Builders of food, packing and chemical machines need a small double-acting air cylinder that can be hosed down with mild alkaline detergent. Dirt lodges round side fittings, screws and tie rods, so the round body must have smooth sides without openings, and any joint must keep wash water out. Both hoses arrive from the rod's end, because the rear sits on a bracket.

The hoses end in G1/8 female nuts, 13 mm across flats. The bracket has three fittings in a row, 12.5 mm apart: an M12 x 1.25 bolt reaching 12 mm into the body, a central 7 mm peg standing 2 mm out, and a 10 mm dowel standing 8 mm out. The load has its own guide and takes a 4 mm clevis pin. Users strap reed switches round the body to sense position.

| Need | Target or limit |
|---|---|
| Push / pull at 6 bar, after friction | at least 550 / 500 N |
| Travel | 55 to 75 mm |
| Load stopped at either end, up to full pressure | 10 kg at 0.4 m/s |
| Pressure | 10 bar; proof 15 bar |
| Side load at the pin | 10 N |
| Body, without hose connections | at most 50 mm across, 150 mm long |
| Pin, retracted | at least 40 mm ahead of the body |
| Overall length, retracted | at most 205 mm |
| Mass | at most 1.0 kg |
| Surroundings and air | 0 to 60 °C; dry, filtered, unoiled air |
| Life | 2 million double strokes, then new seals |
| Factory cost | at most €60 |

We expect to sell 2,000 a year. We are a small fluid-power firm with CNC milling and turning, grinding, honing, welding, sheet work and test benches. Castings, mouldings, extrusions, plating, heat treatment and catalogue parts come from outside suppliers.

# The design

**Force, and a body only 50 mm across**

Force fixes the bore. I allow 15% for seal friction. A 32 mm bore gives 804 mm² x 0.6 MPa x 0.85 = 410 N, which is short of 550 N. A 50 mm bore leaves no wall inside a 50 mm body. A 40 mm bore pushes with 1,257 x 0.6 = 754 N, or 641 N after friction. At 10 bar the push is 1,257 N.

The load carries ½ x 10 x 0.4² = 0.8 J into each stop, with full air pressure still pushing behind it.

**Getting air to the rear without a side port**

Both hoses are at the rod's end, so one air line has to travel the length of the body. I size it for 0.5 m/s, a quarter over the brief, where the piston sweeps 628 cm³/s. Holding the air to 50 m/s needs 12.6 mm², the area of a 4 mm hole.

One option is a long drilled hole in a thick barrel. With 1.5 mm of metal on both sides of a 4 mm hole all round, the body is 54 mm across. Setting the bore off centre brings that down to about 48 mm, but adds roughly 0.2 kg of steel, which breaks the mass limit, and needs a deep drilling that the cost aim won't welcome.

I use two thin tubes instead. The piston runs in a liner, 40 inside and 42 outside. A barrel bored to 43.2 mm leaves a 0.6 mm gap round it, and that gap has an area of π/4 x (43.2² - 42²) = 80 mm². With 0.9 mm of barrel wall the body comes to 45 mm.

At proof pressure the hoop stress is 1.5 x 21.6 / 0.9 = 36 MPa in the barrel and 1.5 x 20 / 1 = 30 MPa in the liner. When the rod extends, the liner is pressed from outside. As a long tube it collapses at about 2 x 193,000 / 0.91 x (1/41)³ = 6.2 MPa, or 62 bar.

Both tubes are 304, which stands the detergent and lets the piston's magnet reach the switches. Anodised aluminium would be lighter, but alkaline cleaners attack it. The barrel is bored from drawn tube and the liner is honed from drawn tube.

**One seam, one thread**

Threading both ends of the barrel would give two seams, and a crimped end could not be opened for new seals. So the barrel has a 2 mm ledge at the front. The head slides in from the rear and stops flush behind it. The liner follows, and a cap on an M43 x 0.75 thread clamps the stack. The cap stops 0.2 mm short of the barrel, so that it always seats on the liner, and an O-ring lies just inside that seam.

At 40 Nm the clamp is about 40 / (0.2 x 0.043) = 4.7 kN, more than the stop load worked out below. Head and cap are 303 bar, turned and then milled, because it cuts more freely than 304 or 316 and the cost aim matters. It resists chlorides less well.

**Two hose nuts beside a rod**

A 13 mm nut reaches 7.5 mm from its centre at the corners. With a 10 mm rod, ports 13 mm off the axis leave 0.5 mm between corner and rod. The port threads then stand 1.7 mm inside the head's O-ring groove, so there is little room to move them out. Bought brass double nipples on nylon rings suit the female nuts.

One port opens through a 4.2 mm drilling into the front chamber. The other meets a 4.2 mm cross drilling to a gallery round the head, which feeds the gap. At the rear, four 8 mm notches in the cap lead the air round the liner's end. The gap alone offers them 4 x 8 x 0.6 = 19 mm².

The three bracket holes are blind, so the mounting face carries no air.

**Rod and piston**

An 8 mm rod would carry the push, but not the joint. With an M6 screw in its end, only about 9 mm² of end face would be left to take the preload. The 10 mm rod has a face between 6.4 and 9.27 mm, or 35 mm². At 7 Nm the screw pulls 5.8 kN, which is 166 MPa there, and about 200 MPa with the 10 bar push added.

At the 4 mm eye about 39 mm² remains. The hardest pull there comes at the front stop: the blow worked out below, less the air's push, is about 2.1 kN, or 54 MPa. Taken as a cantilever from the piston to the pin, 141.5 mm, the extended rod buckles at about 11.5 kN. It is 303, ground and polished, at one plain diameter.

The piston is turned from 6061-T6 and carries two nitrile U-cups, an acetal wear ring and a rubber-bonded magnet beneath that ring. The wear ring goes behind both seals. When extended it is then 22 mm from the middle of the bronze bush, and the bush carries (125.5 + 22) / 22 = 6.7 times the side load. With the ring at the piston's front the factor would be over 11. The bush is oil-soaked, since the air brings no oil.

**Stopping the load**

Adjustable air cushions would need needles, extra passages and more length, so the cost aim rules them out. I put a 90 Shore A polyurethane bumper in each piston face, standing 2.5 mm proud. I estimate 1,700 N/mm. At 10 bar, ½ x 1,700 x² = 800 + 1,257 x gives x = 2.0 mm and 3.3 kN. By the same sum a load of 1.2 J takes 2.1 mm, so there is some margin on energy. Slots across the bumper let air reach the middle of the piston when it starts back. The bumpers are compression moulded, which suits 4,000 a year.

The piston is 19 mm long in an 89 mm chamber. With two bumpers that leaves 89 - 19 - 5 = 65 mm of stroke, in the middle of the range allowed.

**Putting it together**

1. Press the bush into the head and fit the seals.
2. Push the rod through from the front, tapped end first, so that the eye never crosses a lip.
3. Dress the piston, push it on and tighten its screw with thread locker.
4. Slide the liner over the piston onto the head, then the whole cartridge into the barrel from the rear.
5. Screw in the cap with anti-galling thread locker, holding head and cap square to each other by their holes.
6. Fit the nipples last. Whichever way they are turned, their corners reach at least 19.8 mm from the axis and would not pass the ledge, whose radius is 19.75 mm.
7. Cycle, proof test and leak test.

**Check against the brief**

- Push and pull: met, 641 and 601 N with 15% friction allowed; the friction itself is to be tested.
- Travel: met, 65 mm.
- Stopping 10 kg at 0.4 m/s: to be tested. Only 0.5 mm is left before metal meets metal, and polyurethane softens when warm. Below about 1,260 N/mm the bumper bottoms, so its stiffness at 60 °C must be known before release, and a harder or taller one fitted if it falls short.
- 10 bar and 15 bar proof: met by calculation for the tubes, with 36 MPa of hoop stress and 37 MPa from the clamp against a yield of about 205 MPa; the bought U-cups and nipples are rated at 16 bar. Each cylinder is proof tested.
- Side load of 10 N: met; the bush carries 67 N, or 0.67 MPa, at full extension. At 0.4 m/s that is 0.27 MPa·m/s, and oil-soaked bronze takes about 1.8.
- Body: met, 45 x 135 mm.
- Pin and overall length: met, 45.5 mm ahead and 185 mm overall.
- Mass: met, 0.83 kg.
- 0 to 60 °C, unoiled air and 2 million double strokes: to be tested. Seals, wear ring and bumpers can all be renewed.
- Smooth sides: no openings, but whether the seam is allowed is still to be settled, as told below. Wash tightness at the seam, the head and the rod is to be tested.
- Hoses, bracket and pin: met, with 16 mm of thread for the bolt, holes 2.5 and 10 mm deep for peg and dowel, and a 4 mm eye, though the hose nuts clear the rod by only 0.5 mm, so the ports' position needs a close tolerance. Switching through both walls is to be tested.
- €60: not costed, which must be done before release. Stock tube and bar, catalogue seals and plain bumpers serve it.

Some weak spots remain. The 0.2 mm seam, and a finer one round the head's front, can hold dirt. The machine builders have yet to say whether that is allowed; if not, both gaps need a flush seal. A full blow on retraction raises the piston's seat to about 220 MPa, close to the yield of 6061-T6, so the screw's torque must be lowered and controlled. 5 Nm would give about 175 MPa and still clamp with 4.2 kN, twice the pull at the front stop. The guide is short, so the load has to be well aligned. Nothing stops the rod turning except the load.

design.py (build123d, millimetres) builds the pieces and their assembly, and ends with product, the parts list, where each made piece names the folder of its shop programs. Its other words: bodies: what moves as one, the first standing still; joins: how the copies of a body hold; joints: a tree, each at 0 in the pose drawn; holds_by: the pair that keeps a setting, or hand, or load; flexible: thin and springy; stops: copies that meet at the end of a range; order: each copy with the way it comes from, and how far; show: about six seconds of the product at work; stands: false if it is held, hung or bolted down; mounted: what a wall, door or bench holds; yearly: how many are made in a year; spec: the ratings, loads, sizes and flows of such a product; turn: leaves its place by turning.

FILE: design.py
"""Stainless round-body air cylinder: double acting, 40 bore, 10 rod, 65 stroke, 10 bar, fed at the rod's end.

The piston runs in a liner. Air at the lower nipple passes between liner and barrel to the rear chamber and pushes the
rod out, with 754 N at 6 bar; air at the upper nipple enters the front chamber and pulls it in with 707 N, less the
seals' friction. The rear face carries no air: it is bolted and dowelled to the machine. A bumper on the piston ends
the stroke each way and stops a load of 1.2 J; nothing keeps the rod from turning.
"""
import math

from build123d import *


# Every piece is drawn about z, which runs from the rod's end towards the rear cap.
# Body
BODY_D = 45
BODY_L = 135
CAP_L = 12.5
CAP_AT = BODY_L - CAP_L
SEAM_GAP, SEAM_CHAMFER = 0.2, 0.1  # the cap stops just short of the barrel's end; it seats on the liner
BARREL_L = CAP_AT - SEAM_GAP
FRONT_CHAMFER = 0.3
CAP_CHAMFER = 1
EDGE = 0.3  # small chamfers inside
BORE, LINER_D = 40, 42
BARREL_BORE = 43.2  # leaves an air gap of 80 mm2 round the liner
LEDGE_D, LEDGE_L = 39.5, 2  # keeps the head in the barrel
SEAT_CHAMFER = 0.15  # where head and ledge meet
NECK_D, NECK_END = 41.5, 7.5  # where the head seals; its ring passes the barrel's thread untouched
SLIP = 0.05  # play of head and cap in barrel and liner
SPIGOT_D = BORE - SLIP
LEAD_ANGLE, LEAD = 20, 0.7  # lead-ins that seals pass, and what they add to the diameter
CORD, GLAND_DEPTH, GLAND_W = 1.5, 1.2, 2  # all O-rings, squeezed by a fifth
DRILL_POINT = 118

# Front head
HEAD_L = 20
NOSE_D = 39.3
HEAD_RING_AT, LINER_RING_AT = 5, 17.5
GALLERY_D, GALLERY_AT, GALLERY_W = 39, 8.5, 5  # spreads the air round the gap
LINER_AT = 15
ROD_HOLE = 10.3
WIPER_MOUTH = 12
GLAND_D = 14  # grooves of wiper and rod seal
WIPER_AT, WIPER_W = 1, 2.5
ROD_SEAL_AT = 5
CUP_H, CUP_GROOVE_W = 3, 3.5  # all three U-cups
LIP = 0.25  # by which a free lip stands out past the face that it presses on
BUSH_D, BUSH_L, BUSH_CHAMFER = 14, 10, 0.4  # ISO 2795 bush in an H7 seat
BUSH_AT = HEAD_L - BUSH_L
PORT_OFFSET = 13  # hose nuts up to 13 across flats turn beside the rod
G18, G18_PITCH, G18_DRILL = 9.728, 0.907, 8.8  # ISO 228 G1/8
G18_MOUTH, G18_DEPTH, G18_DRILL_DEPTH = 10.2, 9.5, 11.2
AIRWAY, AIRWAY_OFFSET = 4.2, 15.2  # opens outside the ring that the bumper lands on

# Rear cap, inward from the seam. Its thread, ISO 68 form M43 x 0.75, lets the liner through.
# Tightened to 40 Nm, it clamps liner and head against the ledge, with the nipples held square to the row of holes
END_THREAD, END_PITCH, END_CORE = 43, 0.75, 42.2
CAP_RING_AT = 2.5
END_THREAD_FROM, END_THREAD_TO = CAP_RING_AT + GLAND_W / 2, 9
END_CHAMFER = (END_THREAD - LINER_D) / 2
LINER_SEAT, CAP_SPIGOT_L = 11, 13.5
LINER_L = CAP_AT - LINER_SEAT - LINER_AT
NOTCHES, NOTCH_W, NOTCH_TURN = 4, 8, 45  # lead the air round the liner's end
POCKET_D, POCKET_DEPTH = 12, 5.5  # clears the piston screw even with the bumper pressed flat

# Rear face, all blind: ISO 261 M12 x 1.25 for the fixing bolt, a centring hole, and H7 for an ISO 2338 dowel
REAR_OFFSET = 12.5
M12, M12_PITCH, M12_DRILL, FIXING_MOUTH = 12, 1.25, 10.8, 13.5
FIXING_DEPTH, FIXING_DRILL_DEPTH = 16, 18.5
CENTRE_D, CENTRE_MOUTH, CENTRE_DEPTH = 7, 8.6, 2.5
DOWEL_D, DOWEL_MOUTH = 10, 11.2
DOWEL_DRILL, DOWEL_DEPTH, DOWEL_DRILL_DEPTH = 9.8, 10, 11

# Nipple, G1/8 male at both ends
HEX_AF, HEX_L = 13, 8
HEX_CHAMFER_ANGLE = 15
NIPPLE_THREAD_L = 7
NIPPLE_CHAMFER = 0.8
NIPPLE_TURNS = (12, 35)  # where each hexagon comes tight
STUD_L = 7
NIPPLE_BORE = 5
SEAL_RING_D, SEAL_RING_HOLE, SEAL_RING_T = 13, 9.8, 1  # nylon, centred by the stud and tightened to 3 Nm

# Piston
PISTON_D = 39.5
LAND = 1.5
CUP_ROOT_D = 32
WEAR_ROOT_D, WEAR_W, WEAR_GAP = 37, 6, 1.5
MAGNET_D, MAGNET_ROOT_D, MAGNET_W = 36.8, 32, 3
RING_PLAY = 0.1  # of the split rings, in their grooves and in the bore
CUP_GROOVES = (LAND, 2 * LAND + CUP_GROOVE_W)
WEAR_AT = 3 * LAND + 2 * CUP_GROOVE_W  # behind both seals, as far from the bush as it can be
MAGNET_AT = WEAR_AT + (WEAR_W - MAGNET_W) / 2
PISTON_L = WEAR_AT + WEAR_W + LAND
ROD_SEAT_L, HUB_RING_AT = 6, 2.5  # H7 seat of the rod's end
SCREW_HOLE = 6.4
BUMPER_H, BUMPER_PROUD = 5, 2.5  # 90 Shore A; gives 0.7 under 10 bar, and 2.1 with a blow of 1.2 J on top
BUMPER_D, BUMPER_HOLE, BUMPER_TAPER = 26, 14, 1
BUMPER_RIM_D, BUMPER_RIM_H = 29.2, 1.4
BUMPER_SLOT_W, BUMPER_SLOT_DEPTH = 2, 1
RECESS_D, RECESS = 28, BUMPER_H - BUMPER_PROUD  # leaves the bumper room to bulge
RIM_GROOVE_D, RIM_GROOVE_W = 29.5, 1.6
RIM_GROOVES = (RECESS - RIM_GROOVE_W, PISTON_L - RECESS)

# Rod
ROD_D = 10
ROD_PLAY = 0.03  # in bush and piston
ROD_OUT = 50
TIP_CHAMFER = 0.5
EYE_D, EYE_MOUTH, EYE_AT = 4, 5.2, 4.5  # H7, for an ISO 2341 clevis pin
M6, M6_PITCH, M6_DRILL = 6, 1, 5
M6_DEPTH, M6_DRILL_DEPTH = 14, 17
SCREW_L, SCREW_HEAD_D, SCREW_KEY = 20, 10, 5  # ISO 4762 8.8, tightened to 7 Nm with thread locker
WASHER_D, WASHER_T = 12, 1.6  # ISO 7089

# Places along the body, with the rod retracted
PISTON_AT = CAP_AT - CAP_SPIGOT_L - BUMPER_PROUD - PISTON_L
ROD_END_AT = PISTON_AT + RECESS + ROD_SEAT_L
WASHER_AT = PISTON_AT + PISTON_L - RECESS
ROD_L = ROD_OUT + ROD_END_AT
STROKE = PISTON_AT - BUMPER_PROUD - HEAD_L

PORTS = RETRACT_PORT, EXTEND_PORT = (-PORT_OFFSET, 0), (PORT_OFFSET, 0)
FIXING, CENTRE, DOWEL = (0, REAR_OFFSET), (0, 0), (0, -REAR_OFFSET)
# Place, way, depth and countersink of the head's drillings: to the front chamber, and to the gallery
AIRWAYS = [((-AIRWAY_OFFSET, 0, HEAD_L), (0, 0, -1), HEAD_L - G18_DRILL_DEPTH, AIRWAY + 2 * EDGE),
           ((LINER_D / 2, 0, G18_DRILL_DEPTH), (-1, 0, 0), LINER_D / 2 - PORT_OFFSET, AIRWAY)]


def turned(outline, mode=Mode.ADD, at=Pos()):
    """Revolves an outline of (diameter, z) corners about the z axis of a place."""
    with BuildSketch(Plane.XZ, mode=Mode.PRIVATE) as section:
        Polygon(*[(d / 2, z) for d, z in outline], align=None)
    body = revolve(section.sketch, Axis.Z, mode=Mode.PRIVATE)
    add(at * body, mode=mode)


def band(d0, d1, z, width):
    """Outline of a plain ring or groove."""
    return [(d0, z), (d1, z), (d1, z + width), (d0, z + width)]


def gland(sealed_d, middle, way=-1):
    """Outline of the O-ring groove that seals on a bore, or with way = 1 on a rod."""
    return band(sealed_d + way * 2 * GLAND_DEPTH, sealed_d, middle - GLAND_W / 2, GLAND_W)


def lead_in(large, small):
    """Length of the cone that leads a seal from one diameter to the other."""
    return (large - small) / 2 / math.tan(math.radians(LEAD_ANGLE))


def drill_point(d):
    return d / 2 / math.tan(math.radians(DRILL_POINT / 2))


def blind_hole(mouth, steps):
    """Outline of a countersunk hole, from its (diameter, depth) steps; the last ends in the drill's point."""
    top = (mouth - steps[0][0]) / 2
    outline = [(0, 0), (mouth, 0)]
    for d, depth in steps:
        outline += [(d, top), (d, depth)]
        top = depth
    return outline + [(0, top + drill_point(steps[-1][0]))]


def measured_from(start, way, outline):
    return [(d, start + way * z) for d, z in outline]


def make_barrel():
    """Bored from the rear: seal bore, thread, air gap, and the neck and ledge that hold the head"""
    thread_from, thread_to = CAP_AT - END_THREAD_FROM, CAP_AT - END_THREAD_TO
    with BuildPart() as barrel:
        Cylinder(BODY_D / 2, BARREL_L, align=(Align.CENTER, Align.CENTER, Align.MIN))
        chamfer(barrel.edges().sort_by(Axis.Z)[0], FRONT_CHAMFER)
        chamfer(barrel.edges().sort_by(Axis.Z)[-1], SEAM_CHAMFER)
        turned([(0, 0), (LEDGE_D, 0), (LEDGE_D, LEDGE_L - SEAT_CHAMFER), (LEDGE_D + 2 * SEAT_CHAMFER, LEDGE_L),
                (NECK_D, LEDGE_L), (NECK_D, NECK_END), (BARREL_BORE, NECK_END + lead_in(BARREL_BORE, NECK_D)),
                (BARREL_BORE, thread_to - lead_in(BARREL_BORE, END_THREAD)), (END_THREAD, thread_to), (END_THREAD, thread_from), (BARREL_BORE, thread_from),
                (BARREL_BORE, BARREL_L - lead_in(LEAD, 0)), (BARREL_BORE + LEAD, BARREL_L), (0, BARREL_L)], Mode.SUBTRACT)
    return barrel.part


def make_liner():
    """The honed tube that the piston runs in, alike at both ends"""
    with BuildPart() as liner:
        turned([(BORE + LEAD, 0), (LINER_D, 0), (LINER_D, LINER_L), (BORE + LEAD, LINER_L), (BORE, LINER_L - lead_in(LEAD, 0)), (BORE, lead_in(LEAD, 0))])
    return liner.part


def make_front_head():
    """Sits flush behind the barrel's ledge, parts the two air lines and carries wiper, rod seal and bush"""
    pilot, flange_at = NECK_D - SLIP, GALLERY_AT + GALLERY_W
    with BuildPart() as head:
        turned([(WIPER_MOUTH, 0), (NOSE_D - 2 * SEAT_CHAMFER, 0), (NOSE_D, SEAT_CHAMFER), (NOSE_D, LEDGE_L), (pilot - 2 * SEAT_CHAMFER, LEDGE_L), (pilot, LEDGE_L + SEAT_CHAMFER),
                (pilot, GALLERY_AT), (GALLERY_D, GALLERY_AT), (GALLERY_D, flange_at), (LINER_D, flange_at), (LINER_D, LINER_AT),
                (SPIGOT_D, LINER_AT), (SPIGOT_D, HEAD_L - EDGE), (SPIGOT_D - 2 * EDGE, HEAD_L),
                (BUSH_D + 2 * EDGE, HEAD_L), (BUSH_D, HEAD_L - EDGE), (BUSH_D, BUSH_AT), (ROD_HOLE, BUSH_AT), (ROD_HOLE, WIPER_AT), (WIPER_MOUTH, WIPER_AT)])
        for groove in (gland(NECK_D, HEAD_RING_AT), gland(BORE, LINER_RING_AT), band(0, GLAND_D, WIPER_AT, WIPER_W), band(0, GLAND_D, ROD_SEAL_AT, CUP_GROOVE_W)):
            turned(groove, Mode.SUBTRACT)
        for port in PORTS:
            turned(blind_hole(G18_MOUTH, [(G18, G18_DEPTH), (G18_DRILL, G18_DRILL_DEPTH)]), Mode.SUBTRACT, Pos(*port))
        for place, way, depth, mouth in AIRWAYS:
            turned(blind_hole(mouth, [(AIRWAY, depth)]), Mode.SUBTRACT, Plane(place, z_dir=way).location)
    return head.part


def make_rear_cap():
    fixing = blind_hole(FIXING_MOUTH, [(M12, FIXING_DEPTH), (M12_DRILL, FIXING_DRILL_DEPTH)])
    centre = blind_hole(CENTRE_MOUTH, [(CENTRE_D, CENTRE_DEPTH)])
    dowel = blind_hole(DOWEL_MOUTH, [(DOWEL_D, DOWEL_DEPTH), (DOWEL_DRILL, DOWEL_DRILL_DEPTH)])
    with BuildPart() as cap:
        turned([(0, CAP_L), (BODY_D - 2 * CAP_CHAMFER, CAP_L), (BODY_D, CAP_L - CAP_CHAMFER), (BODY_D, SEAM_CHAMFER), (BODY_D - 2 * SEAM_CHAMFER, 0),
                (BARREL_BORE - SLIP, 0), (BARREL_BORE - SLIP, -CAP_RING_AT), (END_THREAD, -CAP_RING_AT), (END_THREAD, END_CHAMFER - END_THREAD_TO),
                (LINER_D, -END_THREAD_TO), (LINER_D, -LINER_SEAT), (SPIGOT_D, -LINER_SEAT), (SPIGOT_D, EDGE - CAP_SPIGOT_L), (SPIGOT_D - 2 * EDGE, -CAP_SPIGOT_L), (0, -CAP_SPIGOT_L)])
        turned(gland(BARREL_BORE, -CAP_RING_AT), Mode.SUBTRACT)
        turned(band(0, POCKET_D, -CAP_SPIGOT_L, POCKET_DEPTH), Mode.SUBTRACT)
        for hole, place in ((fixing, FIXING), (centre, CENTRE), (dowel, DOWEL)):
            turned(measured_from(CAP_L, -1, hole), Mode.SUBTRACT, Pos(*place))
        with BuildSketch(Plane.XY.offset(-END_THREAD_TO)):
            with PolarLocations((BORE + NOTCH_W) / 2, NOTCHES, NOTCH_TURN):
                SlotCenterToCenter(NOTCH_W, NOTCH_W)
        extrude(amount=END_THREAD_TO - CAP_SPIGOT_L, mode=Mode.SUBTRACT)
    return cap.part


def make_piston_rod():
    """The tapped end, at z = 0, leads through wiper, seal and O-ring, so that the eye passes no lip"""
    d = ROD_D - ROD_PLAY
    with BuildPart() as rod:
        turned([(0, -ROD_L), (d - 2 * TIP_CHAMFER, -ROD_L), (d, TIP_CHAMFER - ROD_L), (d, -lead_in(LEAD, 0)), (d - LEAD, 0), (0, 0)])
        turned(measured_from(0, -1, blind_hole(SCREW_HOLE, [(M6, M6_DEPTH), (M6_DRILL, M6_DRILL_DEPTH)])), Mode.SUBTRACT)
        with Locations(*[Plane((0, side * d / 2, EYE_AT - ROD_L), z_dir=(0, side, 0)) for side in (-1, 1)]):
            CounterSinkHole(EYE_D / 2, EYE_MOUTH / 2, depth=d / 2, counter_sink_angle=90)
    return rod.part


def make_piston():
    """Screwed onto the rod's end face; carries seals, magnet, wear ring and bumpers"""
    with BuildPart() as piston:
        Cylinder(PISTON_D / 2, PISTON_L, align=(Align.CENTER, Align.CENTER, Align.MIN))
        chamfer(piston.edges().filter_by(GeomType.CIRCLE), EDGE)
        turned([(0, 0), (RECESS_D, 0), (RECESS_D, RECESS), (ROD_D + 2 * EDGE, RECESS), (ROD_D, RECESS + EDGE), (ROD_D, RECESS + ROD_SEAT_L), (SCREW_HOLE, RECESS + ROD_SEAT_L),
                (SCREW_HOLE, PISTON_L - RECESS), (RECESS_D, PISTON_L - RECESS), (RECESS_D, PISTON_L), (0, PISTON_L)], Mode.SUBTRACT)
        for z in RIM_GROOVES:
            turned(band(0, RIM_GROOVE_D, z, RIM_GROOVE_W), Mode.SUBTRACT)
        turned(gland(ROD_D, RECESS + HUB_RING_AT, 1), Mode.SUBTRACT)
        for z in CUP_GROOVES:
            turned(band(CUP_ROOT_D, BORE, z, CUP_GROOVE_W), Mode.SUBTRACT)
        turned(band(WEAR_ROOT_D, BORE, WEAR_AT, WEAR_W), Mode.SUBTRACT)
        turned(band(MAGNET_ROOT_D, BORE, MAGNET_AT, MAGNET_W), Mode.SUBTRACT)
    return piston.part


def make_bumper():
    """Its rim snaps into the groove of a piston recess"""
    with BuildPart() as bumper:
        turned([(BUMPER_HOLE, 0), (BUMPER_RIM_D, 0), (BUMPER_RIM_D, BUMPER_RIM_H), (BUMPER_D, BUMPER_RIM_H),
                (BUMPER_D - BUMPER_TAPER, BUMPER_H), (BUMPER_HOLE + BUMPER_TAPER, BUMPER_H), (BUMPER_HOLE, BUMPER_RIM_H)])
        with BuildSketch(Plane.XY.offset(BUMPER_H)):  # slots let the air reach the whole piston face
            Rectangle(BUMPER_RIM_D, BUMPER_SLOT_W, rotation=45)
            Rectangle(BUMPER_RIM_D, BUMPER_SLOT_W, rotation=-45)
        extrude(amount=-BUMPER_SLOT_DEPTH, mode=Mode.SUBTRACT)
    return bumper.part


# Bought parts; seals are drawn free, into what squeezes them, and the oversize bush as pressed in
def make_nipple():
    """The hexagon's seat is at z = 0 and the stud points to +z."""
    tip, corners = -HEX_L - NIPPLE_THREAD_L, HEX_AF + 3
    bevel = (corners - HEX_AF) / 2 * math.tan(math.radians(HEX_CHAMFER_ANGLE))

    def threaded_end(length):
        return [(G18, 0), (G18, length - NIPPLE_CHAMFER), (G18 - 2 * NIPPLE_CHAMFER, length), (NIPPLE_BORE + 2 * EDGE, length), (NIPPLE_BORE, length - EDGE)]

    with BuildPart() as nipple:
        with BuildSketch(Plane.XY.offset(tip)):
            RegularPolygon(HEX_AF / 2, 6, major_radius=False)
        extrude(amount=STUD_L - tip)
        turned([(HEX_AF, -HEX_L), (corners, bevel - HEX_L), (corners, -bevel), (HEX_AF, 0), *threaded_end(STUD_L),
                *measured_from(-HEX_L, -1, threaded_end(NIPPLE_THREAD_L))[::-1]], Mode.INTERSECT)
    return nipple.part


def u_cup(inside, outside):
    """The heel is at z = 0 and the lips open to +z."""
    middle, half = (inside + outside) / 2, (outside - inside) / 2
    side = [(0.9 * half, 0), (0.9 * half, 0.3 * CUP_H), (half + 2 * LIP, 0.85 * CUP_H), (0.9 * half, CUP_H), (0.45 * half, CUP_H), (0.1 * half, 0.5 * CUP_H)]
    with BuildPart() as cup:
        turned([(middle + d, z) for d, z in side] + [(middle - d, z) for d, z in side[::-1]])
    return cup.part


def make_rod_seal():
    return u_cup(ROD_D, GLAND_D)


def make_piston_seal():
    return u_cup(CUP_ROOT_D, BORE)


def make_wiper():
    lip, back = ROD_D - 2 * LIP, WIPER_AT + WIPER_W
    with BuildPart() as wiper:
        turned([(lip, 0), (lip + 1, 0), (WIPER_MOUTH, WIPER_AT), (GLAND_D, WIPER_AT), (GLAND_D, back), (lip + 1, back), (lip + 1, back / 2), (lip, WIPER_AT / 2)])
    return wiper.part


def ring(inside, outside, width, gap=0):
    with BuildPart() as part:
        with BuildSketch():
            Circle(outside / 2)
            Circle(inside / 2, mode=Mode.SUBTRACT)
            if gap:
                Rectangle(gap, outside, align=(Align.CENTER, Align.MIN), rotation=45, mode=Mode.SUBTRACT)
        extrude(amount=width)
    return part.part


def make_wear_ring():
    return ring(WEAR_ROOT_D, BORE - RING_PLAY, WEAR_W - 2 * RING_PLAY, WEAR_GAP)


def make_magnet_ring():
    return ring(MAGNET_ROOT_D, MAGNET_D, MAGNET_W - 2 * RING_PLAY, WEAR_GAP)


def make_sealing_ring():
    return ring(SEAL_RING_HOLE, SEAL_RING_D, SEAL_RING_T)


def make_washer():
    return ring(SCREW_HOLE, WASHER_D, WASHER_T)


def make_rod_bush():
    with BuildPart() as bush:
        add(ring(ROD_D, BUSH_D, BUSH_L))
        chamfer(bush.edges().filter_by(GeomType.CIRCLE), BUSH_CHAMFER)
    return bush.part


def o_ring(inside):
    """As stretched onto its seat."""
    with BuildPart() as part:
        Torus((inside + CORD) / 2, CORD / 2)
    return part.part


def make_piston_screw():
    with BuildPart() as screw:
        turned([(0, -SCREW_L), (M6 - M6_PITCH, -SCREW_L), (M6, M6_PITCH / 2 - SCREW_L), (M6, 0), (SCREW_HEAD_D, 0), (SCREW_HEAD_D, M6), (0, M6)])
        with BuildSketch(Plane.XY.offset(M6)):
            RegularPolygon(SCREW_KEY / 2, 6, major_radius=False)
        extrude(amount=-0.55 * M6, mode=Mode.SUBTRACT)
    return screw.part


def along(z, place=(0, 0)):
    return Pos(0, 0, BODY_D / 2) * Rot(0, 90, 0) * Pos(*place, z)


def point(z, place=(0, 0)):
    return [round(v, 3) for v in along(z, place).position]


if __name__ == "__main__":
    flip = Rot(180, 0, 0)
    nipple, sealing_ring, bumper, piston_seal = make_nipple(), make_sealing_ring(), make_bumper(), make_piston_seal()
    assembly = Compound(children=[
        along(0) * make_barrel(),  # Barrel-1
        along(LINER_AT) * make_liner(),  # Liner-1
        along(0) * make_front_head(),  # Front head-1
        along(CAP_AT) * make_rear_cap(),  # Rear cap-1
        *[along(-SEAL_RING_T, port) * Rot(0, 0, turn) * nipple for port, turn in zip(PORTS, NIPPLE_TURNS)],  # Nipple
        *[along(-SEAL_RING_T, port) * sealing_ring for port in PORTS],  # Sealing ring
        along(0) * make_wiper(),  # Wiper-1
        along(ROD_SEAL_AT) * make_rod_seal(),  # Rod seal-1
        along(BUSH_AT) * make_rod_bush(),  # Rod bush-1
        along(HEAD_RING_AT) * o_ring(NECK_D - 2 * GLAND_DEPTH),  # Head O-ring-1
        along(LINER_RING_AT) * o_ring(BORE - 2 * GLAND_DEPTH),  # Liner O-ring-1
        along(CAP_AT - CAP_RING_AT) * o_ring(BARREL_BORE - 2 * GLAND_DEPTH),  # Cap O-ring-1
        along(ROD_END_AT) * make_piston_rod(),  # Piston rod-1
        along(PISTON_AT) * make_piston(),  # Piston-1
        along(PISTON_AT + RECESS + HUB_RING_AT) * o_ring(ROD_D),  # Piston O-ring-1
        along(WASHER_AT) * make_washer(),  # Washer-1
        along(WASHER_AT + WASHER_T) * make_piston_screw(),  # Piston screw-1
        along(PISTON_AT + CUP_GROOVES[0] + CUP_GROOVE_W) * flip * piston_seal,  # Piston seal-1
        along(PISTON_AT + CUP_GROOVES[1]) * piston_seal,  # Piston seal-2
        along(PISTON_AT + MAGNET_AT + RING_PLAY) * make_magnet_ring(),  # Magnet ring-1
        along(PISTON_AT + WEAR_AT + RING_PLAY) * make_wear_ring(),  # Wear ring-1
        along(PISTON_AT + RECESS) * flip * bumper,  # Bumper-1
        along(PISTON_AT + PISTON_L - RECESS) * bumper,  # Bumper-2
    ])


def thread(male, d, pitch, start, end, place=(0, 0)):
    return {"male": male, "d": d, "pitch": pitch, "from": [*place, start], "to": [*place, end]}


FRONT, REAR = [-1, 0, 0], [1, 0, 0]
WORKING_BAR, RATED_BAR = 6, 10
WORKING_PUSH, RATED_PUSH = (round(bar / 10 * math.pi * BORE**2 / 4) for bar in (WORKING_BAR, RATED_BAR))
CLEAR_BORE = 4  # that 0.5 m/s needs
EFFICIENCY = 0.85  # the least that the seals' friction should leave

product = {
    "name": "Stainless round-body pneumatic cylinder",
    "yearly": 2000,
    "pieces": {
        "Barrel": {"folder": "barrel", "material": "stainless steel 304", "finish": "satin stainless steel",
                   "threads": [thread(False, END_THREAD, END_PITCH, CAP_AT - END_THREAD_FROM, CAP_AT - END_THREAD_TO)]},
        "Liner": {"folder": "liner", "material": "stainless steel 304", "finish": "stainless steel"},
        "Front head": {"folder": "front_head", "material": "stainless steel 303", "finish": "satin stainless steel",
                       "threads": [thread(False, G18, G18_PITCH, 0, G18_DEPTH, port) for port in PORTS]},
        "Rear cap": {"folder": "rear_cap", "material": "stainless steel 303", "finish": "satin stainless steel",
                     "threads": [thread(True, END_THREAD, END_PITCH, -END_THREAD_FROM, -END_THREAD_TO),
                                 thread(False, M12, M12_PITCH, CAP_L, CAP_L - FIXING_DEPTH, FIXING)]},
        "Piston rod": {"folder": "piston_rod", "material": "stainless steel 303", "finish": "polished stainless steel",
                       "threads": [thread(False, M6, M6_PITCH, 0, -M6_DEPTH)]},
        "Piston": {"folder": "piston", "material": "aluminium 6061-T6", "finish": "aluminium"},
        "Bumper": {"folder": "bumper", "material": "rubber PU", "finish": "#d8b24a plastic"},
        "Nipple": {"bought": "hexagon double nipple G1/8 x G1/8, brass, 13 across flats, 16 bar", "material": "brass", "finish": "brass", "grams": 15,
                   "threads": [thread(True, G18, G18_PITCH, 0, STUD_L), thread(True, G18, G18_PITCH, -HEX_L, -HEX_L - NIPPLE_THREAD_L)]},
        "Rod bush": {"bought": "sintered bronze bush 10 x 14 x 10", "material": "sintered bronze SINT-A50, oil-soaked", "finish": "bronze", "grams": 5},
        "Rod seal": {"bought": "pneumatic rod seal 10 x 14 x 3, nitrile u-cup, 16 bar", "material": "rubber NBR", "finish": "black rubber", "grams": 0.2},
        "Wiper": {"bought": "rod wiper ring 10 x 14 x 2.5/3.5, nitrile", "material": "rubber NBR", "finish": "black rubber", "grams": 0.2},
        "Piston seal": {"bought": "pneumatic piston seal 40 x 32 x 3, nitrile u-cup, 16 bar", "material": "rubber NBR", "finish": "black rubber", "grams": 1.3},
        "Wear ring": {"bought": "split piston guide ring 40 x 37 x 5.8, acetal", "material": "acetal (POM)", "finish": "white plastic", "grams": 1.5, "flexible": True},
        "Magnet ring": {"bought": "split magnet ring 36.8 x 32 x 2.8, rubber-bonded ferrite", "material": "rubber NBR, ferrite filled", "finish": "dark brown rubber", "grams": 2.6},
        "Head O-ring": {"bought": "ORING 38x1.5", "material": "rubber NBR"},
        "Liner O-ring": {"bought": "ORING 37x1.5", "material": "rubber NBR"},
        "Cap O-ring": {"bought": "ORING 40x1.5", "material": "rubber NBR"},
        "Piston O-ring": {"bought": "ORING 9.5x1.5", "material": "rubber NBR"},
        "Sealing ring": {"bought": "flat sealing ring for G1/8, 9.8 x 13 x 1, nylon", "material": "PA6", "finish": "white plastic", "grams": 0.1},
        "Washer": {"bought": "ISO7089 M6"},
        "Piston screw": {"bought": "ISO4762 M6x20", "finish": "zinc steel"},
    },
    "bodies": {
        "body": ["Barrel-1"],
        "rod": ["Piston rod-1", "Piston-1", "Piston O-ring-1", "Washer-1", "Piston screw-1", "Piston seal-1", "Piston seal-2",
                "Magnet ring-1", "Wear ring-1", "Bumper-1", "Bumper-2"],
    },
    "joins": [["Rod bush-1", "Front head-1", "press"], ["Bumper-1", "Piston-1", "snap"], ["Bumper-2", "Piston-1", "snap"],
              ["Piston screw-1", "Piston rod-1", "glue"], ["Rear cap-1", "Barrel-1", "glue"]],  # removable thread locker; the threads carry the load
    "joints": [{"name": "stroke", "type": "turn-slide", "on": "body", "moves": "rod", "at": point(HEAD_L), "axis": FRONT,
                "range": {"slide": [0, STROKE], "turn": [-180, 180]}, "holds_by": "load"}],  # the rod turns without end
    "stops": [{"joint": "stroke.slide", "at": 0, "between": ["Bumper-2", "Rear cap-1"]},
              {"joint": "stroke.slide", "at": STROKE, "between": ["Bumper-1", "Front head-1"]}],
    "order": [
        {"put": ["Barrel-1"]},
        {"group": "cartridge", "steps": [
            {"put": ["Front head-1"]},
            {"put": ["Rod bush-1"], "from": REAR, "travel": 15},
            {"put": ["Rod seal-1"], "from": FRONT, "travel": 12},
            {"put": ["Wiper-1"], "from": FRONT, "travel": 8},
            {"put": ["Head O-ring-1"], "from": FRONT, "travel": 10},
            {"put": ["Liner O-ring-1"], "from": REAR, "travel": 10},
            {"put": ["Piston rod-1"], "from": FRONT, "travel": ROD_END_AT + 5},
            {"group": "piston", "steps": [
                {"put": ["Piston-1"]},
                {"put": ["Piston O-ring-1"], "from": FRONT, "travel": 12},
                {"put": ["Piston seal-1"], "from": FRONT, "travel": 12},
                {"put": ["Piston seal-2"], "from": REAR, "travel": 18},
                {"put": ["Magnet ring-1"], "from": REAR, "travel": 12},
                {"put": ["Wear ring-1"], "from": REAR, "travel": 12},
                {"put": ["Bumper-1"], "from": FRONT, "travel": 10},
                {"put": ["Bumper-2"], "from": REAR, "travel": 10}]},
            {"put": ["@piston"], "from": REAR, "travel": 15},
            {"put": ["Washer-1"], "from": REAR, "travel": 10},
            {"put": ["Piston screw-1"], "from": REAR, "travel": 30},
            {"put": ["Liner-1"], "from": REAR, "travel": CAP_AT}]},
        {"put": ["@cartridge"], "from": REAR, "travel": ROD_OUT + BARREL_L + 5},
        {"group": "cap", "steps": [
            {"put": ["Rear cap-1"]},
            {"put": ["Cap O-ring-1"], "from": FRONT, "travel": 15}]},
        {"put": ["@cap"], "from": REAR, "travel": 20},
        {"put": ["Sealing ring-1", "Sealing ring-2"], "from": FRONT, "travel": ROD_OUT + 5},
        {"put": ["Nipple-1", "Nipple-2"], "from": FRONT, "travel": ROD_OUT + 10},  # with an open spanner
    ],
    "show": [{"move": {"stroke.slide": STROKE}, "seconds": 1.5}, {"move": {"stroke.slide": 0}, "seconds": 1.5}] * 2,
    "stands": False,
    "mounted": ["Rear cap-1"],
    "spec": {
        "size": [ROD_OUT + BODY_L, BODY_D, BODY_D],
        "grams": 830,
        "mates": [["Nipple-1", "G1/8 male", point(-SEAL_RING_T - HEX_L, RETRACT_PORT), FRONT],
                  ["Nipple-2", "G1/8 male", point(-SEAL_RING_T - HEX_L, EXTEND_PORT), FRONT],
                  ["Rear cap-1", "M12x1.25", point(BODY_L, FIXING), REAR]],
        "work": [{"drive": "stroke.slide", "by": "fluid", "out": "stroke.slide", "travel": STROKE, "newtons": round(EFFICIENCY * WORKING_PUSH), "rated": WORKING_PUSH}],
        "loads": [{"in": "Barrel-1", "bar": RATED_BAR}, {"in": "Liner-1", "bar": RATED_BAR},
                  {"on": "Piston rod-1", "newtons": RATED_PUSH, "way": REAR, "at": point(EYE_AT - ROD_OUT)},
                  {"on": "Piston rod-1", "newtons": RATED_PUSH, "way": FRONT, "at": point(EYE_AT - ROD_OUT)}],
        "flows": [{"of": "air", "bar": RATED_BAR, "in": point(-HEX_L - NIPPLE_THREAD_L, port), "out": point(chamber, (0, AIRWAY_OFFSET)), "bore": CLEAR_BORE}
                  for port, chamber in ((RETRACT_PORT, HEAD_L + STROKE / 2), (EXTEND_PORT, CAP_AT - CAP_SPIGOT_L - BUMPER_PROUD / 2))],
    },
}
